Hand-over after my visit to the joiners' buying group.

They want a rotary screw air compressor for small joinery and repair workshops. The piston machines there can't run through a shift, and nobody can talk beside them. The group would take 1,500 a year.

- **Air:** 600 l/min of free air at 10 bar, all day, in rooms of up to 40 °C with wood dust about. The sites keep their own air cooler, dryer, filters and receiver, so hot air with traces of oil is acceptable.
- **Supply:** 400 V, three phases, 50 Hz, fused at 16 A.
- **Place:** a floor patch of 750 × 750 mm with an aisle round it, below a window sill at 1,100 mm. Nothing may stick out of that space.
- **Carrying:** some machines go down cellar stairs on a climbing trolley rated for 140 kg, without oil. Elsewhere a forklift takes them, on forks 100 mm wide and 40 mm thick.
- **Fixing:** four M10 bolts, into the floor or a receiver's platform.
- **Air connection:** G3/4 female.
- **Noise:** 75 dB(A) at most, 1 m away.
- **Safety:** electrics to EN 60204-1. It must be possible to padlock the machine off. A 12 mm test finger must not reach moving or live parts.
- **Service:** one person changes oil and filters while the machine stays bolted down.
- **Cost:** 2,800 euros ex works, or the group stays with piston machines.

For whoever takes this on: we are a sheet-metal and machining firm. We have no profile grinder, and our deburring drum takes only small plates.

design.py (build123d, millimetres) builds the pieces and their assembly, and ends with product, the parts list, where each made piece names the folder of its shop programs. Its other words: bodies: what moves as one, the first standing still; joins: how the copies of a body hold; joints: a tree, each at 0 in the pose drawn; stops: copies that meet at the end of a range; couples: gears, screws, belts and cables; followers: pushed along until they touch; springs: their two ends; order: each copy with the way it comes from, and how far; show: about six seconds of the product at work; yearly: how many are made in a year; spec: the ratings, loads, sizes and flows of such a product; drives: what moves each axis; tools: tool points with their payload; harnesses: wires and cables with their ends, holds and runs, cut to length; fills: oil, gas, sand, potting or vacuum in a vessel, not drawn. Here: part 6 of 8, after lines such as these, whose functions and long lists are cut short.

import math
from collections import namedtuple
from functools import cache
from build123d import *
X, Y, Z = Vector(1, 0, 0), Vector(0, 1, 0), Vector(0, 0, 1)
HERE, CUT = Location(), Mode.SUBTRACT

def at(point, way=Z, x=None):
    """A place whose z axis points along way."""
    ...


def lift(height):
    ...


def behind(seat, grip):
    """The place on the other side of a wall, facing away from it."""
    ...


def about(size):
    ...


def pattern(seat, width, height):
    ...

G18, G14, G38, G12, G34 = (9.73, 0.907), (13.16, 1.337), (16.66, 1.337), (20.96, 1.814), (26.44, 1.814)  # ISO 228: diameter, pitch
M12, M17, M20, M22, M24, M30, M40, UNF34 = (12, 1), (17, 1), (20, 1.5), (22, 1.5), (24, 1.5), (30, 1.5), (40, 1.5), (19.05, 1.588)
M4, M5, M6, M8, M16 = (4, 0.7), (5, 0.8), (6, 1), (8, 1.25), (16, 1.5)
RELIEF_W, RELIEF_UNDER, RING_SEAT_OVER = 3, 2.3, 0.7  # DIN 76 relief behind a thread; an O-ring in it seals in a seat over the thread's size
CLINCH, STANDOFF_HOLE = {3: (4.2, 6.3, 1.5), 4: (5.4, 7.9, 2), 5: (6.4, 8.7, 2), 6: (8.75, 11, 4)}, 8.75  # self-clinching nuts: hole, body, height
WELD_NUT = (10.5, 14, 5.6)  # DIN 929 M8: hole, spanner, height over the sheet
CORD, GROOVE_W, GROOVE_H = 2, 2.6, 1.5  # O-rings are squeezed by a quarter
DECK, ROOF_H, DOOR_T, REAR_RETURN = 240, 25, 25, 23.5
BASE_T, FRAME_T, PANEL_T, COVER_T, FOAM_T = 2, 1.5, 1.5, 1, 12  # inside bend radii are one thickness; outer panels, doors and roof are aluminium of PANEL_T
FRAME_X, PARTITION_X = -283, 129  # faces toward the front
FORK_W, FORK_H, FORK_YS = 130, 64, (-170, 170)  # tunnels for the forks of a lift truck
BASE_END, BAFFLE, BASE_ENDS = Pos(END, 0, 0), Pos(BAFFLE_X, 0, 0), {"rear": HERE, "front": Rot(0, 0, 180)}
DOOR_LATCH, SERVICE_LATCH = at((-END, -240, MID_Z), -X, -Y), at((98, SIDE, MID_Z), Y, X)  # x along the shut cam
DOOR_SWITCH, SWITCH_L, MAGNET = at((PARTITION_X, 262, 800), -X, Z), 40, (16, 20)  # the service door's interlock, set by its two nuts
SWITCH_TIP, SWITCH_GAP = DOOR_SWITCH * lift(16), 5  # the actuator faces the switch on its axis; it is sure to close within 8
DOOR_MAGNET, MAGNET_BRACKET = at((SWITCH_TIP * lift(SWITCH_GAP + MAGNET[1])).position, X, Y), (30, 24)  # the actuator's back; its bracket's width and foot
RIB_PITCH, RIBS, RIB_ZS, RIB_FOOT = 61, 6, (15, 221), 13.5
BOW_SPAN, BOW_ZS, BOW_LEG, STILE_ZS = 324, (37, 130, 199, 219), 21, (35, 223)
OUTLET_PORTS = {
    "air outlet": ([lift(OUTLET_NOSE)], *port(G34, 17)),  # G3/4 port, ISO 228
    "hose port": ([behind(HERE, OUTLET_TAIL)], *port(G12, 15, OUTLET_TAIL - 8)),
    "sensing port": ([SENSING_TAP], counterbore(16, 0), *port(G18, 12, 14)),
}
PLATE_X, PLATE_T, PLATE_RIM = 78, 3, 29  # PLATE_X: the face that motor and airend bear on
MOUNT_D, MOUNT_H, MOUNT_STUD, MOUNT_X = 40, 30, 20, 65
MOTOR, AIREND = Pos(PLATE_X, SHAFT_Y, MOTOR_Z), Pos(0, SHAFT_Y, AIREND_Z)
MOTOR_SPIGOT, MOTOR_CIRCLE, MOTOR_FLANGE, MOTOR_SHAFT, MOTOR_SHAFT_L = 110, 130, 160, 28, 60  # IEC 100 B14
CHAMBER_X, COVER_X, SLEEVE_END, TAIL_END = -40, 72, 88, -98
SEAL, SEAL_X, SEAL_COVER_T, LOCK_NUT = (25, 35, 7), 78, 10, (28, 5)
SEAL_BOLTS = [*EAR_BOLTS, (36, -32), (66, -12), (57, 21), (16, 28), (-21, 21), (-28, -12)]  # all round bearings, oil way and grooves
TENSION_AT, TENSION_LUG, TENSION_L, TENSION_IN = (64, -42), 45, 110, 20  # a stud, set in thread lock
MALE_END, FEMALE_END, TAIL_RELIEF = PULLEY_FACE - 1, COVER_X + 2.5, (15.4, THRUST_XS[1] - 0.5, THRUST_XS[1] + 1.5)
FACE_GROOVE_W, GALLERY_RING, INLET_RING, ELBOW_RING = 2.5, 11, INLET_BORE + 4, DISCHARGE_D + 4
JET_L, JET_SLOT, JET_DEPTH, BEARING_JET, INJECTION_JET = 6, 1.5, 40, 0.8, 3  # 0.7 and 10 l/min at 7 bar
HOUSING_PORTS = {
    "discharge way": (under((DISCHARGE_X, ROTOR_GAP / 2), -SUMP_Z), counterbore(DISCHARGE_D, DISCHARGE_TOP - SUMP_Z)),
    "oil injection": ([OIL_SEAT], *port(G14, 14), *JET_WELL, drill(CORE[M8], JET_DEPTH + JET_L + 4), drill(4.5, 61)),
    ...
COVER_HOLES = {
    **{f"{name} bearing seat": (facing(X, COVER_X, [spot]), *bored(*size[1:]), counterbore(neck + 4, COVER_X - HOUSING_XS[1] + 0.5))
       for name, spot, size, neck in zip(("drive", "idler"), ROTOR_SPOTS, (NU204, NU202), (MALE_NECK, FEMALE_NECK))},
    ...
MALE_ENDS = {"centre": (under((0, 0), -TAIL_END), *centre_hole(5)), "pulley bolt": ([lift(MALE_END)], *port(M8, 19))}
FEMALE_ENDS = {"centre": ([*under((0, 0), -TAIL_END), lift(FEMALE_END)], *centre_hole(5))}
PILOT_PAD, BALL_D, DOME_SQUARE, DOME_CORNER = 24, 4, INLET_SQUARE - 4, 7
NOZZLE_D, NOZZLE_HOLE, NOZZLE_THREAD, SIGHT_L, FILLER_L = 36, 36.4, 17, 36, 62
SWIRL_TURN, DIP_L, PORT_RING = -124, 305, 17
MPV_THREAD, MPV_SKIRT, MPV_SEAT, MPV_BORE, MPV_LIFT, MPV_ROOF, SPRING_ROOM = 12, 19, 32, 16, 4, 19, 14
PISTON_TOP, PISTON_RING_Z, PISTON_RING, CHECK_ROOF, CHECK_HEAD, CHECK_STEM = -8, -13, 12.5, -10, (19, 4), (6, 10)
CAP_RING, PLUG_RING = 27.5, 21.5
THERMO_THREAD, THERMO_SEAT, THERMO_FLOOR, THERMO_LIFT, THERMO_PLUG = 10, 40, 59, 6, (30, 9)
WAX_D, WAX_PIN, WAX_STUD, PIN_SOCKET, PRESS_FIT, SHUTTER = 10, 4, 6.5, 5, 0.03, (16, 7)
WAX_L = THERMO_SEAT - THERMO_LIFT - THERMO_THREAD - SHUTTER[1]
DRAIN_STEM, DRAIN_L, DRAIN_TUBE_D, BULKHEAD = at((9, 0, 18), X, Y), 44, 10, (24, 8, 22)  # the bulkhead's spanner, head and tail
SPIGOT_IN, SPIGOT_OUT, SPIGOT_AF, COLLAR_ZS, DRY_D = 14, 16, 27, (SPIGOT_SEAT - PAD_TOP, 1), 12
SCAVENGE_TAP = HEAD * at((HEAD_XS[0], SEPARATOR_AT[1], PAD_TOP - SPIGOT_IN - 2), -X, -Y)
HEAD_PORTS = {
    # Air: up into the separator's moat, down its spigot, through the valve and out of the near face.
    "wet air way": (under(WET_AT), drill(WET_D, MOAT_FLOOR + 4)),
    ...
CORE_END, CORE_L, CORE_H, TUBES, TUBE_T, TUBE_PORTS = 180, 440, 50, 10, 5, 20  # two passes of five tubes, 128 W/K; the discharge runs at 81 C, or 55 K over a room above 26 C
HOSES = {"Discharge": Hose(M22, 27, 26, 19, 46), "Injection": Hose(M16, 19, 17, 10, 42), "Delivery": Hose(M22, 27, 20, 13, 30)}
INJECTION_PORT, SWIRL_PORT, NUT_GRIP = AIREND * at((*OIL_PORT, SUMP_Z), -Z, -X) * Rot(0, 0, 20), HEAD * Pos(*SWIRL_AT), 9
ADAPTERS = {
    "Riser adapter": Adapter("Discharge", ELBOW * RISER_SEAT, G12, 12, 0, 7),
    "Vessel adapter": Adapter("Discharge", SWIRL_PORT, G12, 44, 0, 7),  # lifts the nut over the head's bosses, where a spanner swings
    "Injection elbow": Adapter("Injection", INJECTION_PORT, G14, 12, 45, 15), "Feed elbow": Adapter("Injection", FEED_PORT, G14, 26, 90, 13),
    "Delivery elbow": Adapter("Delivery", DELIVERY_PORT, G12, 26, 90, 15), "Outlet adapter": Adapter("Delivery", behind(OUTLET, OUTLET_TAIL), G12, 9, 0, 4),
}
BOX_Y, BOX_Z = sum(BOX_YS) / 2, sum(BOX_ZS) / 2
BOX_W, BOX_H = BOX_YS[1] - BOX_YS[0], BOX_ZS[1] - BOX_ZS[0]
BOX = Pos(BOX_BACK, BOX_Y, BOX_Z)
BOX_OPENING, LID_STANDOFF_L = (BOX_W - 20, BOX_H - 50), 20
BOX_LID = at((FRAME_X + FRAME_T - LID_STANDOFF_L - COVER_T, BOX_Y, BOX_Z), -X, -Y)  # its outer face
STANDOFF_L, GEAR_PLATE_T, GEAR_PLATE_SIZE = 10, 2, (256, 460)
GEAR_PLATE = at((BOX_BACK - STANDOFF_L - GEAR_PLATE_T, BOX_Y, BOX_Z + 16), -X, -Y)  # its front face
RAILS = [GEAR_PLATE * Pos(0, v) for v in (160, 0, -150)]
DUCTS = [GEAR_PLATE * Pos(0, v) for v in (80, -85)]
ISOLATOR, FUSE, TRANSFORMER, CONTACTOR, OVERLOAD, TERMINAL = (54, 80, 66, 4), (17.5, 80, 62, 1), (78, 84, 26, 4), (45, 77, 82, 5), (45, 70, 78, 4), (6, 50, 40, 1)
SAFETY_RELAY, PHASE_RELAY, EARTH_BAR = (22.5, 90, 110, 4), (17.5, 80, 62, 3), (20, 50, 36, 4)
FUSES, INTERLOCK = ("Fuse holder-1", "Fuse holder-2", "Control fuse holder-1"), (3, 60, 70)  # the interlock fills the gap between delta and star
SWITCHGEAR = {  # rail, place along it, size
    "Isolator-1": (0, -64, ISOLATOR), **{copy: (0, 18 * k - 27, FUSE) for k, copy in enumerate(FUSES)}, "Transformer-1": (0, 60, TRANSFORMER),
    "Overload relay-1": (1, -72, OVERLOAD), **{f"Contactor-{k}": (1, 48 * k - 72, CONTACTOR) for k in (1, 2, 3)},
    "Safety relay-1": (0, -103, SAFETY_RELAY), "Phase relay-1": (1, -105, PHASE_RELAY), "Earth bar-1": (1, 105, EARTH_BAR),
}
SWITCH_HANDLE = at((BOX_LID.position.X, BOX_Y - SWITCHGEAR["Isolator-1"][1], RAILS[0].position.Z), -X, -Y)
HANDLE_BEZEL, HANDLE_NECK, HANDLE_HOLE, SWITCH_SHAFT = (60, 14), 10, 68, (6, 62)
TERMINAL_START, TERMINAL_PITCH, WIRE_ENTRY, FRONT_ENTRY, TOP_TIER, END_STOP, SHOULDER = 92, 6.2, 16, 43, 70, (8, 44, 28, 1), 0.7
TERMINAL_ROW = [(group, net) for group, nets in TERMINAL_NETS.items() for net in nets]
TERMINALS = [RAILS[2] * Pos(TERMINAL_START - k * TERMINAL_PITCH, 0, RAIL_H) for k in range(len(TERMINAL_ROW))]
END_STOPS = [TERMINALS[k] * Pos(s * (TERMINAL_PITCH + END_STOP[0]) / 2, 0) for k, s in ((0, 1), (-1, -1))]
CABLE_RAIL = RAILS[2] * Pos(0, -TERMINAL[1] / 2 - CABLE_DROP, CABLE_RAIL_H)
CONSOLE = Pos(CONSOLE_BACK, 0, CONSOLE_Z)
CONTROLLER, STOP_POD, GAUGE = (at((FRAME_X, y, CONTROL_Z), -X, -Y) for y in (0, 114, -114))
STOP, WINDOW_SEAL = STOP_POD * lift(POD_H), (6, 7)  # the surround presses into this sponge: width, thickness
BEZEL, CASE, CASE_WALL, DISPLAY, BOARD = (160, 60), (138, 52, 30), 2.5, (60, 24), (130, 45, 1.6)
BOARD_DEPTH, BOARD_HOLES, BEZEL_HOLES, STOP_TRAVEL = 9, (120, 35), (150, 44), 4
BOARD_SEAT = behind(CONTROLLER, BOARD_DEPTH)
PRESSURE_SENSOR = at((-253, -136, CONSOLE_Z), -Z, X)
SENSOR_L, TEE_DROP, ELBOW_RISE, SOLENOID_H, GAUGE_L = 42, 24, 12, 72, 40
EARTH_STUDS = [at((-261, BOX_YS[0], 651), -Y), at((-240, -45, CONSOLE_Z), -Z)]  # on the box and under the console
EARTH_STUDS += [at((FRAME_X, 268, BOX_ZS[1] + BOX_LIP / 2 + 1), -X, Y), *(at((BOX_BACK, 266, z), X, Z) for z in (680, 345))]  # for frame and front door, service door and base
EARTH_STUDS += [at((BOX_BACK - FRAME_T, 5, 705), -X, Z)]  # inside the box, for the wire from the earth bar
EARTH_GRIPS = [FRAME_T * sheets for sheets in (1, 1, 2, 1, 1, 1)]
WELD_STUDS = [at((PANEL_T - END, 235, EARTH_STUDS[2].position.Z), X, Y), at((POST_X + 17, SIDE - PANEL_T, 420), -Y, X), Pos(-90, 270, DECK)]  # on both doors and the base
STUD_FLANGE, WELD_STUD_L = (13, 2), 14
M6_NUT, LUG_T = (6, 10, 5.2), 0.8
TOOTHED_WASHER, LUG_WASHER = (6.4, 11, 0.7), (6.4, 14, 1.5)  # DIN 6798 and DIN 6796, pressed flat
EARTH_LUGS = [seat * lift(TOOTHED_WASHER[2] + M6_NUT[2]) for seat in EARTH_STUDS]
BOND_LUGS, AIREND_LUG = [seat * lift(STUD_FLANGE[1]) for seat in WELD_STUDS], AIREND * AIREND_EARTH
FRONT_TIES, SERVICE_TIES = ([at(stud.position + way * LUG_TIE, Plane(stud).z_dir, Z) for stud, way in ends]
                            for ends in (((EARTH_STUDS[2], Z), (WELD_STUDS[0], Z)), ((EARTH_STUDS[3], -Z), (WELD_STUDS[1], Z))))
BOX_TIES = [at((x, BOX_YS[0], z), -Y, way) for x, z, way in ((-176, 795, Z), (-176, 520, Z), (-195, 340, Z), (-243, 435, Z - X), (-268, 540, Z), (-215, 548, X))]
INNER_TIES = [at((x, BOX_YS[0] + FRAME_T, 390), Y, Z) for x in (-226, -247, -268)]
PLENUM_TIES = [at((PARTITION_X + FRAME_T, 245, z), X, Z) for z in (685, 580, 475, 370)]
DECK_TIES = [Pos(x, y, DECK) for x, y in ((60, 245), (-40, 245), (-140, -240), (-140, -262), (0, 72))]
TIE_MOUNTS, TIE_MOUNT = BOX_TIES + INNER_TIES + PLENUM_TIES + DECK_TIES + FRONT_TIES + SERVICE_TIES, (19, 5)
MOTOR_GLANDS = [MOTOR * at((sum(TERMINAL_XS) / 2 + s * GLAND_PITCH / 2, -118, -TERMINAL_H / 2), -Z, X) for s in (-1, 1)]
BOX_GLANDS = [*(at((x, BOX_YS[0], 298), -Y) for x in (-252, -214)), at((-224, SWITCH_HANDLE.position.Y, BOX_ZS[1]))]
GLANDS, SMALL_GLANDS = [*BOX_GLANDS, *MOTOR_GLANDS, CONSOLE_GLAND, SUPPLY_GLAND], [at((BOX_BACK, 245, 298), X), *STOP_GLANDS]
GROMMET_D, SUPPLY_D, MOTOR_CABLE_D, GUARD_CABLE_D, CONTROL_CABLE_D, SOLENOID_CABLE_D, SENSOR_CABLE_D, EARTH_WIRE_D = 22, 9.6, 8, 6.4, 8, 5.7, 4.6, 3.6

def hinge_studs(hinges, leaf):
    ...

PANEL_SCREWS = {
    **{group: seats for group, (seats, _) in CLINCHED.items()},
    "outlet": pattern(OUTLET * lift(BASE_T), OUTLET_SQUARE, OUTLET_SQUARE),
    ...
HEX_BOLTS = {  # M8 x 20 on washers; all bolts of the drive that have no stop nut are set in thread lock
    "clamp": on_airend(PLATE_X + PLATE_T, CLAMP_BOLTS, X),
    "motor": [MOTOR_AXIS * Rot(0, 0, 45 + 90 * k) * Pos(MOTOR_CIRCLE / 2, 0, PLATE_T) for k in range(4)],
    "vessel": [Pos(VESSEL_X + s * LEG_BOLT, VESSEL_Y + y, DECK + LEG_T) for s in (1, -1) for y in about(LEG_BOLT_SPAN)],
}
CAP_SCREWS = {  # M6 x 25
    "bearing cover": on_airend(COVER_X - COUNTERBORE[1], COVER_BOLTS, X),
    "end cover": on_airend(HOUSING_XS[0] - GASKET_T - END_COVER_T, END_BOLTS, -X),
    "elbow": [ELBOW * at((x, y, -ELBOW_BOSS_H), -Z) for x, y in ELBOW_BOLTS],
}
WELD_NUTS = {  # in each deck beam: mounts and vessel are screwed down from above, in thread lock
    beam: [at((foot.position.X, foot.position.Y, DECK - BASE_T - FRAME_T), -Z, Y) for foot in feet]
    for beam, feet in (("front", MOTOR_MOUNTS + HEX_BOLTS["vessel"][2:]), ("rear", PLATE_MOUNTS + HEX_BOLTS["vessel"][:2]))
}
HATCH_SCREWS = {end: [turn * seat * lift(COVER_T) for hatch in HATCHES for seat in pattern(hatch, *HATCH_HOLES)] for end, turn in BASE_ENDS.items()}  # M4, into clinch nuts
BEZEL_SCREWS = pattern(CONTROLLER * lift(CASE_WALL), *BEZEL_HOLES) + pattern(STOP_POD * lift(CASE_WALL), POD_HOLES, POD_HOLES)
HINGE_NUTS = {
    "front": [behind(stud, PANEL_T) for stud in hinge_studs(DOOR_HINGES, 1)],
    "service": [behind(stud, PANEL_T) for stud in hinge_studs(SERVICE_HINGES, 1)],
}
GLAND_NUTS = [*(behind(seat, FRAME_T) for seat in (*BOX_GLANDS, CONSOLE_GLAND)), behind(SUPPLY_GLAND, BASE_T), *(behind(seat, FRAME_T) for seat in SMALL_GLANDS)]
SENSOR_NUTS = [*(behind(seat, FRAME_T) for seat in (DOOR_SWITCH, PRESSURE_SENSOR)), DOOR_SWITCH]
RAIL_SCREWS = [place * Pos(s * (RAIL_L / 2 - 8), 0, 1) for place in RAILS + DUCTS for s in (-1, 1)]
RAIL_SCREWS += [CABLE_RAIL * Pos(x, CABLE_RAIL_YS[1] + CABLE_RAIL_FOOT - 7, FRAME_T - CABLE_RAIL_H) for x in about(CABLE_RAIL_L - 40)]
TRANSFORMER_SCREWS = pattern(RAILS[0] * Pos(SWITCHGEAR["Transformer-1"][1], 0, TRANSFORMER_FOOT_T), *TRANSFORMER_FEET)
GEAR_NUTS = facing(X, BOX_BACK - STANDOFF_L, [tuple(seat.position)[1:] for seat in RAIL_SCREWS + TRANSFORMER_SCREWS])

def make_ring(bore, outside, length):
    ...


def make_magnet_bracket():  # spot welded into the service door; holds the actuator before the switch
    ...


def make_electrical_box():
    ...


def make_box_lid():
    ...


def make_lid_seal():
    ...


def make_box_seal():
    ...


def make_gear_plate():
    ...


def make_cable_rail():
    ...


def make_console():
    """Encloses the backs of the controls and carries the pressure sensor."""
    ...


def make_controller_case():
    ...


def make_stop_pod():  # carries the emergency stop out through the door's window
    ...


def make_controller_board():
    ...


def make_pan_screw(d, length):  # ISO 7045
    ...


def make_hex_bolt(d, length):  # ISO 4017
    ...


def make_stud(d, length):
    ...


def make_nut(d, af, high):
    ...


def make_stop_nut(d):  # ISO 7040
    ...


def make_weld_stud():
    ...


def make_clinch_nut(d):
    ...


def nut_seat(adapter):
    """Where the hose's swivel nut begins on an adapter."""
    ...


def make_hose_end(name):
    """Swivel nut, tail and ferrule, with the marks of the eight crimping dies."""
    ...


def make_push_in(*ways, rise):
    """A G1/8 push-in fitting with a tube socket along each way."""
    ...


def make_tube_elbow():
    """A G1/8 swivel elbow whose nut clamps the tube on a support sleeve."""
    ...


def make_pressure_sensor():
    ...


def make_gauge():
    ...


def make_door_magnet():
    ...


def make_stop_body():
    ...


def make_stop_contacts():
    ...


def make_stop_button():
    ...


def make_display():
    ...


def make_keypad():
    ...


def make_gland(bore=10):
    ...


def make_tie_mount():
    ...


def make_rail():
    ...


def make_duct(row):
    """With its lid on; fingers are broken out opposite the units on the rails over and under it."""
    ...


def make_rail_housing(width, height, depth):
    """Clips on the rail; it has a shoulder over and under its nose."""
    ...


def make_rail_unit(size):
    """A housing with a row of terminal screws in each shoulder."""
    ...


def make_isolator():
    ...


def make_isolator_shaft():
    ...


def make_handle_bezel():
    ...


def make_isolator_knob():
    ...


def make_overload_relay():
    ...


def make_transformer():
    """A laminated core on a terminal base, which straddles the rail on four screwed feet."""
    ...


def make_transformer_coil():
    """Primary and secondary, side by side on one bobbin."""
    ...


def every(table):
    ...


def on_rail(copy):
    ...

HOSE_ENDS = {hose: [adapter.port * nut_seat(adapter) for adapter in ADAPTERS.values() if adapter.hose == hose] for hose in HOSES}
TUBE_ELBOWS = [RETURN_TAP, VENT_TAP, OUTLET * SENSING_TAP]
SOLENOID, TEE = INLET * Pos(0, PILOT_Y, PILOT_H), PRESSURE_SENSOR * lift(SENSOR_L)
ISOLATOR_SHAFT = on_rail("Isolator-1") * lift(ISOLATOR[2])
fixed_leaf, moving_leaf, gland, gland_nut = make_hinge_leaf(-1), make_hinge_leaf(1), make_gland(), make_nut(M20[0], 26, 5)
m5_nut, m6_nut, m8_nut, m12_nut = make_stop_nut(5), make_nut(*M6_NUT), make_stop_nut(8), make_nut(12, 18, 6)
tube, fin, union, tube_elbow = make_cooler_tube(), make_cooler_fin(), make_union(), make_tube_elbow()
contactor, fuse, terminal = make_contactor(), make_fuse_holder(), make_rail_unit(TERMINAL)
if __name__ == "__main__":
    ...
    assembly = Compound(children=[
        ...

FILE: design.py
        *[seat * make_hose_end("Discharge") for seat in HOSE_ENDS["Discharge"]],  # Discharge fitting
        *[seat * make_hose_end("Injection") for seat in HOSE_ENDS["Injection"]],  # Injection fitting
        *[seat * make_hose_end("Delivery") for seat in HOSE_ENDS["Delivery"]],  # Delivery fitting
        *[port * tube_elbow for port in TUBE_ELBOWS],  # Tube elbow
        SCAVENGE_TAP * make_tube_elbow(),  # Scavenge valve-1
        TEE * make_push_in(X, Z, rise=TEE_DROP),  # Tube tee-1

        BOX * make_electrical_box(),  # Electrical box-1
        *[at((FRAME_X + FRAME_T, BOX_Y + y, BOX_Z), X, Y) * make_box_seal() for y in about(BOX_W - FRAME_T)],  # Box seal
        BOX_LID * make_box_lid(),  # Box lid-1
        at((FRAME_X, BOX_Y, BOX_Z), -X, Y) * make_lid_seal(),  # Lid seal-1
        *[seat * lift(-COVER_T - LID_STANDOFF_L) * make_ring(6, STANDOFF_HOLE, LID_STANDOFF_L) for seat in PANEL_SCREWS["box lid"]],  # Lid standoff
        *[seat * lift(-GEAR_PLATE_T - STANDOFF_L) * make_ring(6, STANDOFF_HOLE, STANDOFF_L) for seat in PANEL_SCREWS["gear plate"]],  # Standoff
        GEAR_PLATE * make_gear_plate(),  # Gear plate-1
        *[seat * make_clinch_nut(4) for seat in GEAR_NUTS],  # Gear plate nut
        *[place * make_rail() for place in RAILS],  # DIN rail
        DUCTS[0] * make_duct(0),  # Upper duct-1
        DUCTS[1] * make_duct(1),  # Lower duct-1
        CABLE_RAIL * make_cable_rail(),  # Cable rail-1
        *[seat * make_pan_screw(4, 6) for seat in RAIL_SCREWS],  # Rail screw
        on_rail("Isolator-1") * make_isolator(),  # Isolator-1
        ISOLATOR_SHAFT * make_isolator_shaft(),  # Isolator shaft-1
        SWITCH_HANDLE * make_handle_bezel(),  # Handle bezel-1
        SWITCH_HANDLE * make_isolator_knob(),  # Isolator knob-1
        behind(SWITCH_HANDLE, COVER_T) * make_nut(M22[0], 27, 4),  # Handle nut-1
        on_rail("Safety relay-1") * make_rail_unit(SAFETY_RELAY),  # Safety relay-1
        on_rail("Phase relay-1") * make_rail_unit(PHASE_RELAY),  # Phase relay-1
        on_rail("Earth bar-1") * make_rail_unit(EARTH_BAR),  # Earth bar-1
        *[on_rail(copy) * fuse for copy in FUSES[:2]],  # Fuse holder
        on_rail(FUSES[2]) * fuse,  # Control fuse holder-1
        on_rail("Transformer-1") * make_transformer(),  # Transformer-1
        on_rail("Transformer-1") * make_transformer_coil(),  # Transformer coil-1
        *[seat * make_pan_screw(4, 6) for seat in TRANSFORMER_SCREWS],  # Transformer screw
        *[on_rail(f"Contactor-{k}") * contactor for k in (1, 2, 3)],  # Contactor
        on_rail("Contactor-2") * Pos((CONTACTOR[0] + INTERLOCK[0]) / 2, 0) * make_rail_housing(*INTERLOCK),  # Interlock-1
        on_rail("Overload relay-1") * make_overload_relay(),  # Overload relay-1
        *[place * terminal for place, (_, net) in zip(TERMINALS, TERMINAL_ROW) if net != "PE"],  # Terminal
        *[place * terminal for place, (_, net) in zip(TERMINALS, TERMINAL_ROW) if net == "PE"],  # Earth terminal
        *[place * make_rail_unit(END_STOP) for place in END_STOPS],  # End stop
        *[behind(seat, grip) * make_hex_bolt(6, 20) for seat, grip in zip(EARTH_STUDS, EARTH_GRIPS)],  # Earth stud
        *[seat * make_weld_stud() for seat in WELD_STUDS[:2]],  # Weld stud
        WELD_STUDS[2] * make_weld_stud(),  # Base stud-1
        *[seat * make_ring(*TOOTHED_WASHER) for seat in EARTH_STUDS],  # Toothed washer
        *[seat * lift(TOOTHED_WASHER[2]) * m6_nut for seat in EARTH_STUDS],  # Nut M6
        *[lug * lift(LUG_T) * make_ring(*LUG_WASHER) for lug in (*EARTH_LUGS, *BOND_LUGS, AIREND_LUG)],  # Lug washer
        *[lug * lift(LUG_T + LUG_WASHER[2]) * make_stop_nut(6) for lug in EARTH_LUGS + BOND_LUGS],  # Lug nut
        AIREND_LUG * lift(LUG_T + LUG_WASHER[2]) * make_hex_bolt(6, 12),  # Earth screw-1
        *[seat * make_tie_mount() for seat in TIE_MOUNTS],  # Tie mount
        *[seat * gland for seat in GLANDS],  # Cable gland
        *[seat * make_gland(GUARD_CABLE_D + 0.2) for seat in SMALL_GLANDS],  # Small gland
        *[seat * gland_nut for seat in GLAND_NUTS],  # Gland nut
        CONSOLE * make_console(),  # Console-1

        CONTROLLER * make_controller_case(),  # Controller case-1
        BOARD_SEAT * make_controller_board(),  # Controller board-1
        *[seat * make_pan_screw(2.9, 9.5) for seat in pattern(behind(CONTROLLER, BOARD_DEPTH + BOARD[2]), *BOARD_HOLES)],  # Board screw
        *[seat * make_pan_screw(3, 6) for seat in BEZEL_SCREWS],  # Bezel screw
        *[behind(seat, CASE_WALL + FRAME_T) * make_clinch_nut(3) for seat in BEZEL_SCREWS],  # Bezel nut
        behind(CONTROLLER, 0) * make_display(),  # Display-1
        CONTROLLER * lift(CASE_WALL) * make_keypad(),  # Keypad-1
        STOP_POD * make_stop_pod(),  # Stop pod-1
        STOP * make_stop_body(),  # Emergency stop body-1
        STOP * make_stop_button(),  # Emergency stop button-1
        behind(STOP, CASE_WALL) * make_stop_contacts(),  # Stop contact block-1
        GAUGE * make_gauge(),  # Pressure gauge-1
        behind(GAUGE, FRAME_T) * make_nut(M40[0], 46, 6),  # Gauge nut-1
        PRESSURE_SENSOR * make_pressure_sensor(),  # Pressure sensor-1
        SWITCH_TIP * make_stud(M12[0], SWITCH_L),  # Door switch-1
        DOOR_MAGNET * make_door_magnet(),  # Door magnet-1
        DOOR_MAGNET * lift(-FRAME_T) * make_magnet_bracket(),  # Magnet bracket-1
        behind(DOOR_MAGNET, FRAME_T) * make_pan_screw(4, 8),  # Magnet screw-1
        *[seat * m12_nut for seat in SENSOR_NUTS],  # Sensor nut
    ])


# ---------------------------------------------------------------- product

BLUE, BLACK, IRON_GREY, MOTOR_GREY = "#0b82c6 paint", "#1e1e1f paint", "#6b7f8a paint", "#a9afb2 paint"
ZINC, ALUMINIUM, FOAM, BLACK_PLASTIC, GREY_PLASTIC, RUBBER = "zinc steel", "aluminium", "#171715 foam", "black plastic", "light grey plastic", "black rubber"


def made(material, finish, *names, **more):
    return {name: {"folder": name.lower().replace(" ", "_"), "material": material, "finish": finish, **more} for name in names}


def unit(name, material, finish, grams, *threads, **more):
    return {"bought": name, "material": material, "finish": finish, "grams": grams, **({"threads": list(threads)} if threads else {}), **more}


def standard(name):
    return {"bought": name, "finish": ZINC}


def thread(male, size, z0, z1, place=HERE):
    return {"male": male, "d": size[0], "pitch": size[1], "from": (place * lift(z0)).position, "to": (place * lift(z1)).position}


def threads_of(table):
    return [thread(False, (step.d, step.pitch), 0, -step.depth, seat) for seats, *steps in table.values() for seat in seats for step in steps if step.tool == "tap"]


def bearing(name, kind, grams):
    return {f"{name} inner": unit(kind, "bearing steel 100Cr6", "steel", round(0.4 * grams)), f"{name} outer": unit(kind, "bearing steel 100Cr6", "steel", round(0.6 * grams))}


def adapter_unit(name, kind, grams):
    adapter = ADAPTERS[name]
    nose = thread(True, HOSES[adapter.hose].thread, -3, NUT_GRIP, nut_seat(adapter))
    return {name: unit(f"{kind} with seal", "free-cutting steel 11SMnPb30", ZINC, grams, thread(True, adapter.thread, 0, -12), nose)}


def hose_end_unit(name, grams):
    size, bore = HOSES[name].thread, HOSES[name].bore
    return {f"{name} fitting": unit(f"swivel hose end DN{bore} M{size[0]}x{size[1]}, crimped on its hose", "free-cutting steel 11SMnPb30", ZINC, grams, thread(False, size, 0, NUT_GRIP))}


def copies(piece, last, first=1):
    return [f"{piece}-{k}" for k in range(first, last + 1)]


def named(piece, table, *groups):
    """The copies of piece that stand on the seats of those groups."""
    owners = [group for group, seats in table.items() for _ in seats]
    return [f"{piece}-{k}" for k, group in enumerate(owners, 1) if group in groups]


def screws(*groups):
    return named("Panel screw", PANEL_SCREWS, *groups)


def clinch_nuts(*groups):
    return named("Clinch nut", PANEL_SCREWS, *groups)


def tie_mounts(*seats):
    return [f"Tie mount-{TIE_MOUNTS.index(seat) + 1}" for seat in seats]


def joined(names, other, how):
    return [[name, other, how] for name in names]


def put(names, way=None, travel=40, **more):
    return {"put": [names] if isinstance(names, str) else names, **({} if way is None else {"from": way, "travel": travel}), **more}


def from_below(name, seat, clear=40):
    """Into the base between the fork tunnels, and over one of them to its seat."""
    start = (seat * lift(clear)).position
    return put(name, path=[start - seat.position, Z * (2 * FORK_H + 3 - start.Z), -Y * start.Y, -Z * DECK])


def in_turn(names, *way, **more):
    return [put(name, *way, **more) for name in names]


def earth_stud(k):
    """Through its sheet, and locked there."""
    out = Plane(EARTH_STUDS[k - 1]).z_dir
    return [put(f"Earth stud-{k}", -out), *in_turn((f"Toothed washer-{k}", f"Nut M6-{k}"), out)]


def behind_door(names, lug, *off):
    """Through the frame's window for the latch, and between door and frame to a lug."""
    gate = DOOR_LATCH.position + Z * 30 - sum(off, lug.position)
    return in_turn(names, path=[*off, Y * gate.Y, Z * gate.Z, X * 55, -Y * 120])


def built_aside(name, steps, *way, **more):
    return [{"group": name, "steps": steps}, put("@" + name, *way, **more)]


def joint(name, kind, on, place, **more):
    """A joint along the z axis of place that moves the body of its own name."""
    return {"name": name, "type": kind, "on": on, "moves": name, "at": place.position, "axis": Plane(place).z_dir, **more}


MOTOR_NAME = "induction motor 5.5 kW 400/690 V 50 Hz 2900 rpm IE3, IEC 100L B34 increased output"
HINGE_NAME, LATCH_NAME = "die-cast hinge 50 x 50, one leaf countersunk and one with M5 studs, 180 degrees", "quarter-turn latch M22 with square drive"
STOP_NAME, DRAIN_NAME, WAX_NAME = "emergency stop switch 22 mm 2 NC 24 V", "mini ball valve G1/4 16 bar 130 C with FKM seals and push-in 10", "wax thermostat actuator 55 C"
ELEMENT_NAME, SIGHT_NAME = "pleated paper air filter element 64 x 80", "oil sight glass G3/4 16 bar with seal"
ISOLATOR_NAME, TRANSFORMER_NAME = "main switch 3-pole 400 V 25 A with earth terminal, shaft and lockable coupling handle", "control transformer 400/24 V 63 VA"

PIECES = {
    **made("steel DC01", BLACK, "Base", "Base end", "Base baffle", "Deck beam", "Fork tunnel", "Rear sill", "Hatch cover"),
    **made("steel DC01", BLUE, "Front frame"),
    **made("aluminium 5754", BLACK, "Front door"),
    **made("aluminium 5754", BLUE, "Side panel", "Rear panel", "Roof", "Service door", "Magnet bracket"),
    **made("galvanised steel DX51D", ZINC, "Duct floor", "Partition", "Pulley cover", "Electrical box", "Box lid", "Gear plate", "Cable rail", "Console"),
    **made("foam", FOAM, "Intake mat", "Duct lining", "Side lining", "Rear lining", "Roof lining", "Exhaust lining", "Door lining", "Post lining", "Cooler seal"),
    **made("foam", "#8d8e92 foam", "Plenum lining"),
    **made("foam", RUBBER, "Lid seal", "Box seal", "Window seal"),  # closed-cell sponge
    **made("mild steel S235", ZINC, "Grid bow", "Grid rib", "Grid stile", "Outlet flange", "Drive plate", "Plate foot", "Oil pipe"),
    **made("mild steel S235", ZINC, "Outlet socket", threads=threads_of(OUTLET_PORTS)),
    **made("free-cutting steel 11SMnPb30", ZINC, "Motor post"),
    **made("free-cutting steel 11SMnPb30", "yellow zinc steel", "Fan spacer"),
    **made("cast iron", "#7d7e80 steel", "Motor pulley", "Airend pulley"),
    **made("cast iron", IRON_GREY, "Rotor housing", threads=threads_of(HOUSING_PORTS)),
    **made("cast iron", IRON_GREY, "Bearing cover", threads=threads_of(COVER_HOLES)),
    **{f"{name} rotor": unit("screw rotor pair 4/6 at 45 mm centres, flanks and seats ground to drawing", "steel C45", "steel", grams, thread(True, M17, TAIL_END, TAIL_RELIEF[1]), *threads_of(ends))
       for name, grams, ends in (("Male", 1556, MALE_ENDS), ("Female", 1113, FEMALE_ENDS))},
    **made("bearing steel 100Cr6", "steel", "Seal sleeve"),
    **made("rubber NBR", RUBBER, "Seal gasket", "End gasket"),  # NBR-bound fibre sheet
    **made("rubber FKM", "brown rubber", "Inlet seal", "Check seal"),
    **made("aluminium A356", ALUMINIUM, "End cover", "Seal cover", "Outlet elbow"),
    **made("brass C360", "brass", "Injection jet", "Bearing jet", threads=[thread(True, M8, 0, -JET_L)]),
    **made("aluminium 6061-T6", ALUMINIUM, "Inlet guide", "Inlet dome", "Port tank", "Return tank", "Cooler stub"),
    **made("aluminium 3003-H14", ALUMINIUM, "Cooler cheek"),
    **made("aluminium 6063-T6", ALUMINIUM, "Cooler tube"),
    **made("aluminium 3003 brazing sheet", ALUMINIUM, "Cooler fin", "Header plate"),
    **made("pressure vessel steel P355", BLACK, "Vessel shell", "Vessel floor", "Vessel top"),
    **made("pressure vessel steel P355", BLACK, "Sight socket", "Filler neck", threads=[thread(False, G34, 0, -NOZZLE_THREAD)]),
    **made("mild steel S235", BLACK, "Vessel leg"),
    **made("mild steel S235", "steel", "Swirl tube", "Dip tube", "Vortex finder", "Sump baffle"),
    **made("aluminium A356", ALUMINIUM, "Separator head", threads=threads_of(HEAD_PORTS)),
    **made("free-cutting steel 11SMnPb30", ZINC, "Separator spigot", threads=[thread(True, M22, -SPIGOT_IN, SPIGOT_OUT)]),
    **made("free-cutting steel 11SMnPb30", ZINC, "Filter spigot", threads=[thread(True, UNF34, -SPIGOT_IN, SPIGOT_OUT)]),
    **made("brass C360", "brass", "Valve cap", threads=[thread(True, M30, -RELIEF_W, -MPV_THREAD)]),
    **made("brass C360", "brass", "Thermostat plug", threads=[thread(True, M24, -RELIEF_W, -THERMO_THREAD)]),
    **made("brass C360", "brass", "Valve piston", "Check poppet", "Thermostat sleeve", "Inlet poppet"),
    **made("stainless steel 304", "stainless steel", "Inlet spring", "Valve spring", "Check spring", "Thermostat spring"),
    **made("PA6-GF30", "#e3e4e4 plastic", "Fan"),
    **made("PP", "#2a2b2e plastic", "Filter bowl", "Filter snorkel", "Filter lid"),
    **made("ABS V0", BLACK_PLASTIC, "Controller case", "Window surround"),
    **made("ABS V0", "yellow plastic", "Stop pod"),
    **made("FR4", "green", "Controller board"),

    "Panel screw": standard("ISO7045 M6x12"), "Rail screw": standard("ISO7045 M4x6"), "Bezel screw": standard("ISO7045 M3x6"), "Board screw": standard("TAPPING 2.9x9.5"),
    "Transformer screw": standard("ISO7045 M4x6"), "Hinge screw": standard("ISO10642 M5x10"), "Post nut": standard("CLINCH M5"),
    "Roof standoff": standard(f"STANDOFF M6x{ROOF_H}"), "Lid standoff": standard(f"STANDOFF M6x{LID_STANDOFF_L}"),
    "Hex bolt": standard("ISO4017 M8x20"), "Pulley bolt": standard("ISO4017 M8x20"), "Foot bolt": standard("ISO4017 M8x25"), "Tension stud": standard(f"ROD M8x{TENSION_L}"),
    "Fan bolt": standard("ISO4017 M10x70"), "Earth stud": standard("ISO4017 M6x20"), "Earth screw": standard("ISO4017 M6x12"),
    "Hatch screw": standard("ISO7045 M4x8"), "Hatch nut": standard("CLINCH M4"), "Magnet screw": standard("ISO7045 M4x8"),
    "Cap screw": standard("ISO4762 M6x25"), "Seal cover screw": standard("ISO4762 M5x20"), "Inlet screw": standard("ISO4762 M5x20"), "Head screw": standard("ISO4762 M8x50"),
    "Hinge nut": standard("ISO7040 M5"), "Cooler nut": standard("ISO7040 M6"), "Nut M8": standard("ISO7040 M8"), "Tension nut": standard("ISO7040 M8"),
    "Nut M6": standard("ISO4032 M6"), "Lug nut": standard("ISO7040 M6"), "Sensor nut": standard("ISO4035 M12x1"),
    "Clinch nut": standard("CLINCH M6"), "Gear plate nut": standard("CLINCH M4"), "Bezel nut": standard("CLINCH M3"), "Standoff": standard("STANDOFF M6x10"), "Washer": standard("ISO7089 M8"),
    "Dowel": {"bought": "ISO2338 6x20"}, "Seal dowel": {"bought": "ISO2338 4x10"}, "Sealing ball": {"bought": f"BALL {BALL_D}"},
    **{f"{name} O-ring": {"bought": f"ORING {bore}x{CORD}", "material": "rubber FKM"}
       for name, bore in (("Elbow", ELBOW_RING), ("Inlet", INLET_RING), ("Gallery", GALLERY_RING), ("Port", PORT_RING), ("Piston", PISTON_RING), ("Cap", CAP_RING), ("Plug", PLUG_RING))},
    "Large washer": unit("washer DIN 6340 8.4", "steel C45", ZINC, 11), "Fan washer": unit("washer ISO 7093 10", "mild steel S235", ZINC, 12),
    "Motor key": unit("parallel key DIN 6885 A 8x7x50", "steel C45", "steel", 21), "Rotor key": unit("parallel key DIN 6885 A 6x6x18", "steel C45", "steel", 5),
    "Push-on clip": unit("push-on retaining clip 3 mm", "spring steel", ZINC, 0.3),
    **{f"{door} door seal": unit(f"self-adhesive sponge strip 12 x 10, {metres} m", "foam", RUBBER, round(20 * metres)) for door, metres in (("Front", 1.8), ("Service", 0.7))},
    "Panel peg": unit("aluminium ball-end weld pin 6 x 14", "aluminium 5754", BLUE, 1.4),
    "Weld stud": unit("aluminium flanged earthing weld stud M6 x 12", "aluminium 5754", ALUMINIUM, 1.6, thread(True, M6, STUD_FLANGE[1], WELD_STUD_L)),
    "Base stud": unit("flanged earthing weld stud M6 x 12", "mild steel S235", "copper", 4.5, thread(True, M6, STUD_FLANGE[1], WELD_STUD_L)),
    "Toothed washer": unit("toothed lock washer DIN 6798 A 6.4", "spring steel", ZINC, 0.4), "Lug washer": unit("conical spring washer DIN 6796 6", "spring steel", ZINC, 1.4),
    "Weld nut": unit("hexagon weld nut DIN 929 M8", "mild steel S235", BLACK, 6, thread(False, M8, -0.9, WELD_NUT[2])),
    "Peg grommet": unit("grommet 9 x 6", "rubber EPDM", RUBBER, 1), "Blind grommet": unit("blind grommet 4 for 1.5 mm", "rubber EPDM", RUBBER, 0.2),
    "Hose grommet": unit("split grommet 38 x 20 for 2 mm", "rubber EPDM", RUBBER, 7),
    **{f"{name} grommet": unit(f"sealing grommet 22 for {wall} mm, grips {span}", "rubber EPDM", RUBBER, 3) for name, wall, span in (
        ("Base", BASE_T, "5 to 7"), ("Supply", BASE_T, "7 to 10"), ("Drain", BASE_T, "7 to 10"), ("Large plenum", FRAME_T, "7 to 10"), ("Small plenum", FRAME_T, "5 to 7"),
        ("Console", FRAME_T, "5 to 7"), ("Sensor", FRAME_T, "3 to 5"), ("Twin", FRAME_T, "5.7 and 8"))},
    "Hinge fixed leaf": unit(HINGE_NAME, "zinc", BLACK, 34),
    "Hinge moving leaf": unit(HINGE_NAME, "zinc", BLACK, 38, *(thread(True, M5, 0, -9, stud) for stud in hinge_studs([HERE], 1))),
    "Latch housing": unit(LATCH_NAME, "zinc", BLACK, 30, thread(True, M22, 0, -18)), "Latch spindle": unit(LATCH_NAME, "zinc", "chrome", 26), "Latch cam": unit(LATCH_NAME, "mild steel S235", ZINC, 25),
    "Latch nut": unit("panel nut M22x1.5", "mild steel S235", ZINC, 8, thread(False, M22, 0, 4)),
    "Rubber mount": unit("anti-vibration mount 40 x 30 with M8 studs", "rubber NR", RUBBER, 95, thread(True, (8, 1.25), 0, -MOUNT_STUD), thread(True, (8, 1.25), MOUNT_H, MOUNT_H + MOUNT_STUD)),
    "Motor case": unit(MOTOR_NAME, "aluminium A380", MOTOR_GREY, 34400, *(thread(False, (8, 1.25), -PLATE_T, -22, MOTOR.inverse() * seat) for seat in HEX_BOLTS["motor"]),
                       *(thread(False, M20, 0, -10, MOTOR.inverse() * seat) for seat in MOTOR_GLANDS)),
    "Motor shaft": unit(MOTOR_NAME, "steel C45", "steel", 570, thread(False, (10, 1.5), MOTOR_SHAFT_L, MOTOR_SHAFT_L - 22)),
    "Belt": unit("V-belt XPA 1000", "rubber CR", RUBBER, 105),
    **bearing("Drive bearing", "cylindrical roller bearing NU204", 110), **bearing("Idler bearing", "cylindrical roller bearing NU202", 47),
    **bearing("Radial bearing", "cylindrical roller bearing NU203", 68), **bearing("Thrust bearing", "angular contact ball bearing 7203", 65),
    "Lock nut": unit("self-locking shaft nut KM3 M17x1", "steel C45", "steel", 13, thread(False, M17, 0, LOCK_NUT[1])),
    "Rotor shim": unit("ground shim ring 17x24, graded from 0.30 to 0.70 in steps of 0.01", "spring steel", "steel", 1),
    "Thrust spacer": unit("shim ring DIN 988 17x24x1", "spring steel", "steel", 1.8),
    "Wave spring": unit("wave spring washer 33 x 39.5 x 0.6, 3 free, 240 N at 2", "spring steel", "blackened steel", 2, flexible=True), "Circlip": unit("circlip DIN 471 15x1", "spring steel", "blackened steel", 0.7, flexible=True),
    "Face seal": unit("endless O-ring cord 2 mm FKM", "rubber FKM", RUBBER, 2),
    "Shaft seal": unit("pressure lip seal 25x35x7 FKM", "rubber FKM", "brown rubber", 8),
    "Gallery plug": unit("socket plug DIN 906 G1/8", "mild steel S235", ZINC, 3, thread(True, G18, 0, -7)),
    "Head plug": unit("socket plug DIN 906 G1/4", "mild steel S235", ZINC, 6, thread(True, G14, 0, -7)),
    "Filler plug": unit("filler plug G3/4 with seal", "brass C360", "brass", 110, thread(True, G34, 0, -12)),
    "Sight glass": unit(SIGHT_NAME, "brass C360", "brass", 60, thread(True, G34, 0, -10)), "Sight window": unit(SIGHT_NAME, "glass", "clear", 4),
    "Safety valve": unit("safety valve G1/4 12 bar", "brass C360", "brass", 75, thread(True, G14, 0, -10)),
    "Drain valve": unit(DRAIN_NAME, "brass CW617N", "nickel", 70, thread(True, G14, 0, -9)), "Drain handle": unit(DRAIN_NAME, "PA6", "red plastic", 3),
    "Drain bulkhead": unit("bulkhead socket G1/4 with push-in 10", "brass CW617N", "nickel", 50, thread(True, M20, 0, -12), thread(False, G14, BULKHEAD[1], BULKHEAD[1] - 11)),
    "Bulkhead nut": unit("lock nut M20x1.5", "brass CW617N", "nickel", 6, thread(False, M20, 0, 4)), "Drain plug": unit("hexagon plug G1/4 with seal", "brass C360", "brass", 21, thread(True, G14, 0, -8)),
    "Idle valve": unit("check valve G1/8 with 2.5 mm nozzle and sintered filter", "brass C360", "brass", 26, thread(True, G18, 0, -7)),
    "Oil separator": unit("spin-on air/oil separator 76 x 133 M22x1.5", "steel DC01", "#d4d6d6 paint", 480, thread(False, M22, 1.5, 14)),
    "Oil filter": unit("spin-on oil filter 76 x 123 3/4-16 UNF", "steel DC01", "#d4d6d6 paint", 430, thread(False, UNF34, 1.5, 14)),
    "Wax element": unit(WAX_NAME, "brass C360", "brass", 11, thread(True, M6, -WAX_L, -WAX_L - WAX_STUD)), "Wax pin": unit(WAX_NAME, "stainless steel 304", "stainless steel", 2),
    "Filter element": unit(ELEMENT_NAME, "card", "#d9c58a plastic", 20), **{f"Element {end} cap": unit(ELEMENT_NAME, "rubber PU", RUBBER, grams) for end, grams in (("open", 15), ("closed", 20))},
    "Hose clip": unit("worm-drive hose clip 25-40", "stainless steel 304", "stainless steel", 20),
    "Pipe union": unit("cutting-ring stud coupling 15L G3/8 with seal", "free-cutting steel 11SMnPb30", ZINC, 105, thread(True, G38, 0, -12)),
    **adapter_unit("Riser adapter", "stud adapter G1/2 to M22x1.5", 55), **adapter_unit("Vessel adapter", "long stud adapter G1/2 to M22x1.5", 90),
    **adapter_unit("Outlet adapter", "short stud adapter G1/2 to M22x1.5", 50), **adapter_unit("Delivery elbow", "adjustable stud elbow G1/2 to M22x1.5", 110),
    **adapter_unit("Feed elbow", "adjustable stud elbow G1/4 to M16x1.5", 60), **adapter_unit("Injection elbow", "adjustable 45 degree stud elbow G1/4 to M16x1.5", 55),
    **hose_end_unit("Discharge", 135), **hose_end_unit("Injection", 45), **hose_end_unit("Delivery", 90),
    "Tube elbow": unit("swivel compression elbow 6 G1/8 with support sleeve and FKM seals, 25 bar at 150 C", "brass C360", "nickel", 28, thread(True, G18, 0, -7)),
    "Tube tee": unit("push-in run tee 6 G1/8", "brass C360", "nickel", 32, thread(True, G18, 0, -7)),
    "Scavenge valve": unit("swivel compression elbow check valve 6 G1/8 with strainer, 0.8 mm nozzle and FKM seals, 25 bar at 150 C", "brass C360", "nickel", 30, thread(True, G18, 0, -7)),
    "Solenoid valve": unit("solenoid valve 2/2 normally open G1/8 24 V 8 W with FKM seals and compression union 6, 16 bar at 130 C", "brass C360", BLACK_PLASTIC, 140, thread(True, G18, 0, -7)),
    "Temperature sensor": unit("temperature sensor Pt1000 G1/2 with seal", "brass C360", "brass", 75, thread(True, G12, 0, -12)),
    "Pressure sensor": unit("pressure sensor 0-16 bar 24 V 4-20 mA", "stainless steel 304", "stainless steel", 70, thread(True, M12, 0, -14), thread(False, G18, SENSOR_L, SENSOR_L - 9)),
    "Pressure gauge": unit("panel pressure gauge 40, 0-16 bar, push-in 6", "stainless steel 304", "white plastic", 80, thread(True, M40, 0, -24)),
    "Gauge nut": unit("panel nut M40x1.5", "PA6", BLACK_PLASTIC, 4, thread(False, M40, 0, 6)),
    "Door switch": unit("coded magnetic safety switch M12, two channels, 24 V 0.1 A", "brass C360", "nickel", 25, thread(True, M12, 0, -SWITCH_L)),
    "Door magnet": unit("coded actuator 16 x 20 with M4 insert, for a magnetic safety switch", "PA6", "red plastic", 9, thread(False, M4, 0, 9)),
    "Emergency stop body": unit(STOP_NAME, "PA6", "yellow plastic", 14, thread(True, M22, 0, -14)), "Emergency stop button": unit(STOP_NAME, "PA6", "red plastic", 16),
    "Stop contact block": unit("contact block 2 NC 24 V with mounting collar", "PA6", BLACK_PLASTIC, 30, thread(False, M22, 0, 14)),
    "Display": unit("LCD module 128 x 48, 3.3 V", "glass", "#9fb39a plastic", 18), "Keypad": unit("membrane keypad with 4 keys", "PET", "dark grey plastic", 6),
    "Cable gland": unit("cable gland M20x1.5", "PA6", GREY_PLASTIC, 10, thread(True, M20, 0, -9)), "Gland nut": unit("gland lock nut M20x1.5", "PA6", GREY_PLASTIC, 2, thread(False, M20, 0, 5)),
    "Small gland": unit("cable gland M20x1.5 with reducing seal 5 to 7", "PA6", GREY_PLASTIC, 11, thread(True, M20, 0, -9)),
    "Tie mount": unit("adhesive cable tie mount 19 x 19", "PA6", "white plastic", 1),
    "DIN rail": unit("DIN rail 35 x 7.5 x 230", "galvanised steel DX51D", ZINC, 80),
    **{f"{which} duct": unit("slotted wiring duct 25 x 40 x 230 with lid", "PVC", "grey plastic", 26) for which in ("Upper", "Lower")},
    "Isolator": unit(ISOLATOR_NAME, "PA6 V0", GREY_PLASTIC, 190), "Isolator shaft": unit(ISOLATOR_NAME, "mild steel S235", ZINC, 30),
    "Handle bezel": unit(ISOLATOR_NAME, "PA6 V0", "yellow plastic", 35, thread(True, M22, 0, -HANDLE_NECK)), "Isolator knob": unit(ISOLATOR_NAME, "PA6 V0", "red plastic", 20),
    "Handle nut": unit("panel nut M22x1.5", "mild steel S235", ZINC, 8, thread(False, M22, 0, 4)),
    "Safety relay": unit("safety relay 24 V AC for a stop button and a guard switch, two channels each, with feedback loop, 2 NO 6 A", "PA6 V0", "yellow plastic", 200),
    "Phase relay": unit("phase sequence and phase failure relay 400 V, contact 5 A", "PA6 V0", GREY_PLASTIC, 80),
    "Earth bar": unit("rail earth block, 8 x 4 mm2", "PA6 V0", "#86b23a plastic", 50),
    **{name: unit(f"fuse holder 10 x 38 with fuse {fuse} 500 V", "PA6 V0", GREY_PLASTIC, 60) for name, fuse in (("Fuse holder", "aM 0.5 A"), ("Control fuse holder", "gG 2 A"))},
    "Transformer": unit(TRANSFORMER_NAME, "PA6 V0", "dark grey plastic", 1100), "Transformer coil": unit(TRANSFORMER_NAME, "copper", "copper", 300),
    "Contactor": unit("contactor 3-pole 400 V 9 A with NC mirror contact, coil 24 V 27/4 VA with varistor", "PA6 V0", "grey plastic", 320),
    "Interlock": unit("mechanical interlock for two contactors", "PA6 V0", "dark grey plastic", 10),
    "Overload relay": unit("thermal overload relay 5.5-8 A on rail adapter", "PA6 V0", "grey plastic", 190),
    "Terminal": unit("rail terminal 4 mm2", "PA6 V0", "grey plastic", 10), "Earth terminal": unit("rail earth terminal 4 mm2", "PA6 V0", "#86b23a plastic", 16),
    "End stop": unit("end bracket for rail 35", "PA6 V0", "dark grey plastic", 8),
}

CLAMPS, CLAMP_WASHERS = named("Hex bolt", HEX_BOLTS, "clamp"), named("Washer", HEX_BOLTS, "clamp")
MOTOR_GLAND_COPIES = copies("Cable gland", len(BOX_GLANDS) + 2, len(BOX_GLANDS) + 1)
TERMINAL_KINDS = ["Earth terminal" if net == "PE" else "Terminal" for _, net in TERMINAL_ROW]
TERMINAL_COPIES = [f"{kind}-{TERMINAL_KINDS[:k + 1].count(kind)}" for k, kind in enumerate(TERMINAL_KINDS)]
LUG_CLAMPS = [(f"Lug washer-{k}", f"Lug nut-{k}") for k, _ in enumerate(EARTH_LUGS + BOND_LUGS, 1)]
BOND_CLAMPS, AIREND_CLAMP = LUG_CLAMPS[len(EARTH_LUGS):], (f"Lug washer-{len(LUG_CLAMPS) + 1}", "Earth screw-1")
BOND_STUDS = [*copies("Weld stud", 2), "Base stud-1"]
ELEMENT = ["Filter element-1", "Element open cap-1", "Element closed cap-1"]
BODIES = {
    "frame": [],
    "motor": ["Motor shaft-1", "Motor key-1", "Motor pulley-1", "Fan spacer-1", "Fan-1", "Fan washer-1", "Fan bolt-1"],
    "airend": ["Rotor housing-1", "Bearing cover-1", *copies("Dowel", 2), "Drive bearing outer-1", "Idler bearing outer-1", *copies("Radial bearing outer", 2), *copies("Thrust bearing outer", 4),
               *copies("Wave spring", 2), *copies("Seal dowel", 2), "Idle valve-1", "Face seal-1", "Gallery O-ring-1", "Injection jet-1", *copies("Bearing jet", 2), "Filter snorkel-1",
               "Shaft seal-1", "Seal gasket-1", "Seal cover-1", "End gasket-1", "End cover-1", *copies("Gallery plug", 3), "Outlet elbow-1", "Elbow O-ring-1", "Temperature sensor-1",
               *copies("Cap screw", len(every(CAP_SCREWS))), *copies("Seal cover screw", len(SEAL_BOLTS)), *copies("Inlet screw", 4), "Inlet guide-1", "Sealing ball-1", "Inlet dome-1",
               *copies("Inlet O-ring", 2), "Inlet spring-1", "Solenoid valve-1", "Filter bowl-1", "Filter lid-1", *ELEMENT, "Hose clip-1",
               "Riser adapter-1", "Discharge fitting-1", "Injection elbow-1", "Injection fitting-1", "Tube elbow-1", "Tension stud-1", *CLAMP_WASHERS, *AIREND_CLAMP],
    "male rotor": ["Male rotor-1", "Rotor shim-1", "Thrust spacer-1", "Drive bearing inner-1", "Radial bearing inner-1", "Thrust bearing inner-1", "Thrust bearing inner-3", "Lock nut-1", "Seal sleeve-1",
                   "Rotor key-1", "Airend pulley-1", "Large washer-1", "Pulley bolt-1"],
    "female rotor": ["Female rotor-1", "Rotor shim-2", "Thrust spacer-2", "Circlip-1", "Idler bearing inner-1", "Radial bearing inner-2", "Thrust bearing inner-2", "Thrust bearing inner-4", "Lock nut-2"],
    "tension nut": ["Tension nut-1"],
    **{f"clamp bolt {k}": [bolt] for k, bolt in enumerate(CLAMPS, 1)},
    "inlet valve": ["Inlet poppet-1", "Inlet seal-1"],
    "pressure valve": ["Valve piston-1", "Piston O-ring-1", "Check spring-1"],
    "check valve": ["Check poppet-1", "Check seal-1"],
    "thermostat": ["Wax element-1", "Thermostat sleeve-1"],
    "drain": ["Drain handle-1"],
    "emergency stop": ["Emergency stop button-1"],
    "main switch": ["Isolator knob-1", "Isolator shaft-1"],
    "front door": ["Front door-1", "Window surround-1", *copies("Hinge moving leaf", 2), *named("Hinge nut", HINGE_NUTS, "front"), "Latch housing-1", "Latch nut-1",
                   "Weld stud-1", *BOND_CLAMPS[0], *tie_mounts(FRONT_TIES[1])],
    "front latch": ["Latch spindle-1", "Latch cam-1"],
    "service door": ["Service door-1", "Door lining-1", *copies("Hinge moving leaf", 4, 3), *named("Hinge nut", HINGE_NUTS, "service"), "Latch housing-2", "Latch nut-2",
                     "Door magnet-1", "Magnet bracket-1", "Magnet screw-1", "Weld stud-2", *BOND_CLAMPS[1], *tie_mounts(SERVICE_TIES[1])],
    "service latch": ["Latch spindle-2", "Latch cam-2"],
    "side panel": ["Side panel-1", "Side lining-1", "Plenum lining-1", *copies("Panel peg", 2)],
    **{f"panel screw {k}": [screw] for k, screw in enumerate(screws("side"), 1)},
}

JOINS = [
    *joined([*copies("Base end", 2), "Base baffle-1", "Rear sill-1", *copies("Deck beam", 2)], "Base-1", "weld"),  # spot welds, and fillets at the beams' ends
    *([nut, f"Deck beam-{k}", "weld"] for k, beam in enumerate(WELD_NUTS, 1) for nut in named("Weld nut", WELD_NUTS, beam)),  # projection welds
    *([nut, f"Base end-{k}", "press"] for k, end in enumerate(BASE_ENDS, 1) for nut in named("Hatch nut", HATCH_SCREWS, end)),
    *([tunnel, wall, "weld"] for tunnel in copies("Fork tunnel", 2) for wall in (*copies("Base end", 2), "Base baffle-1")),  # stitch welds
    *([wire, bow, "weld"] for bow in copies("Grid bow", len(BOW_ZS)) for wire in copies("Grid rib", RIBS) + copies("Grid stile", 2)),  # cross-wire welds
    *joined(copies("Push-on clip", 2), "Grid bow-1", "clamp"), *joined(copies("Push-on clip", 4, 3), f"Grid bow-{len(BOW_ZS)}", "clamp"),
    *(["Intake mat-1", rib, "rests"] for rib in copies("Grid rib", RIBS)),
    ["Outlet socket-1", "Outlet flange-1", "weld"], ["Drive plate-1", "Plate foot-1", "weld"],  # fillet welds
    *joined(copies("Panel peg", 2), "Side panel-1", "weld"), *([stud, sheet, "weld"] for stud, sheet in zip(BOND_STUDS, ("Front door-1", "Service door-1", "Base-1"))),  # stud welds
    *joined(["Vessel floor-1", "Vessel top-1", "Sight socket-1", "Filler neck-1"], "Vessel shell-1", "weld"),  # all round; the two girth seams through the whole wall
    *joined(["Swirl tube-1", "Dip tube-1", "Vortex finder-1"], "Vessel top-1", "weld"), ["Sump baffle-1", "Dip tube-1", "weld"], *joined(copies("Vessel leg", 2), "Vessel floor-1", "weld"),
    *joined(clinch_nuts("frame foot", "partition foot"), "Base-1", "press"), *joined(clinch_nuts("rear foot"), "Rear sill-1", "press"),  # clinched: the sheet flows into the nut's groove
    *joined(copies("Gear plate nut", len(GEAR_NUTS)), "Gear plate-1", "press"), *joined(clinch_nuts("floor front", "floor rear"), "Duct floor-1", "press"),
    *joined(clinch_nuts("side", "rear side", "roof middle", "pulley cover"), "Partition-1", "press"),
    *joined(clinch_nuts("roof front") + copies("Bezel nut", 8) + copies("Post nut", 8) + copies("Lid standoff", 4), "Front frame-1", "press"),
    *joined(copies("Roof standoff", 2), "Rear panel-1", "press"), *joined(clinch_nuts("box") + copies("Standoff", 4), "Electrical box-1", "press"), *joined(clinch_nuts("console"), "Console-1", "press"),
    ["Duct lining-1", "Base-1", "glue"], *joined(["Side lining-1", "Plenum lining-1"], "Side panel-1", "glue"), *joined(["Rear lining-1", "Plenum lining-2"], "Rear panel-1", "glue"),
    *joined(["Roof lining-1", "Exhaust lining-1"], "Roof-1", "glue"), ["Door lining-1", "Service door-1", "glue"], ["Post lining-1", "Front frame-1", "glue"],
    *joined(["Front door seal-1", "Window seal-1", "Lid seal-1", *copies("Box seal", 2)], "Front frame-1", "glue"),
    ["Service door seal-1", "Partition-1", "glue"], ["Magnet bracket-1", "Service door-1", "weld"],
    ["Cooler seal-1", "Port tank-1", "glue"], ["Cooler seal-2", "Return tank-1", "glue"], ["Window surround-1", "Front door-1", "glue"], *joined(["Display-1", "Keypad-1"], "Controller case-1", "glue"),
    *joined(["Drive bearing inner-1", "Radial bearing inner-1", "Thrust bearing inner-1", "Thrust bearing inner-3"], "Male rotor-1", "press"),
    *joined(["Idler bearing inner-1", "Radial bearing inner-2", "Thrust bearing inner-2", "Thrust bearing inner-4"], "Female rotor-1", "press"),
    *joined(copies("Radial bearing outer", 2) + copies("Dowel", 2), "Rotor housing-1", "press"),
    *joined(["Drive bearing outer-1", "Idler bearing outer-1", *copies("Seal dowel", 2)], "Bearing cover-1", "press"),
    ["Seal sleeve-1", "Male rotor-1", "glue"], ["Shaft seal-1", "Seal cover-1", "press"], ["Sealing ball-1", "Inlet guide-1", "press"],
    ["Wax pin-1", "Thermostat plug-1", "press"],
    *joined(["Inlet dome-1", "Element open cap-1"], "Filter bowl-1", "press"), ["Hose clip-1", "Filter bowl-1", "clamp"], ["Filter lid-1", "Filter bowl-1", "snap"],
    ["Circlip-1", "Female rotor-1", "snap"], ["Twin grommet-1", "Electrical box-1", "snap"], ["Filter snorkel-1", "Filter bowl-1", "weld"],  # a spin weld all round
    *([part, plate, "braze"] for plate in copies("Header plate", 2) for part in copies("Cooler tube", TUBES) + copies("Cooler cheek", 2)),
    *([f"Cooler fin-{k + side}", f"Cooler tube-{k}", "braze"] for k in range(1, TUBES + 1) for side in (0, 1)),
    ["Cooler fin-1", "Cooler cheek-1", "braze"], [f"Cooler fin-{TUBES + 1}", "Cooler cheek-2", "braze"],
    ["Port tank-1", "Header plate-1", "braze"], ["Return tank-1", "Header plate-2", "braze"], *joined(copies("Cooler stub", 2), "Port tank-1", "braze"),
    *([f"Pipe union-{k + end}", f"Oil pipe-{k}", "crimp"] for k in (1, 2) for end in (0, 2)),  # cutting rings

    *([copy, f"DIN rail-{rail + 1}", "snap"] for copy, (rail, *_) in SWITCHGEAR.items()), ["Interlock-1", "DIN rail-2", "snap"],
    *joined(TERMINAL_COPIES + copies("End stop", 2), "DIN rail-3", "snap"),
    *joined(tie_mounts(*BOX_TIES, *INNER_TIES), "Electrical box-1", "glue"), *joined(tie_mounts(*PLENUM_TIES), "Partition-1", "glue"), *joined(tie_mounts(*DECK_TIES), "Base-1", "glue"),
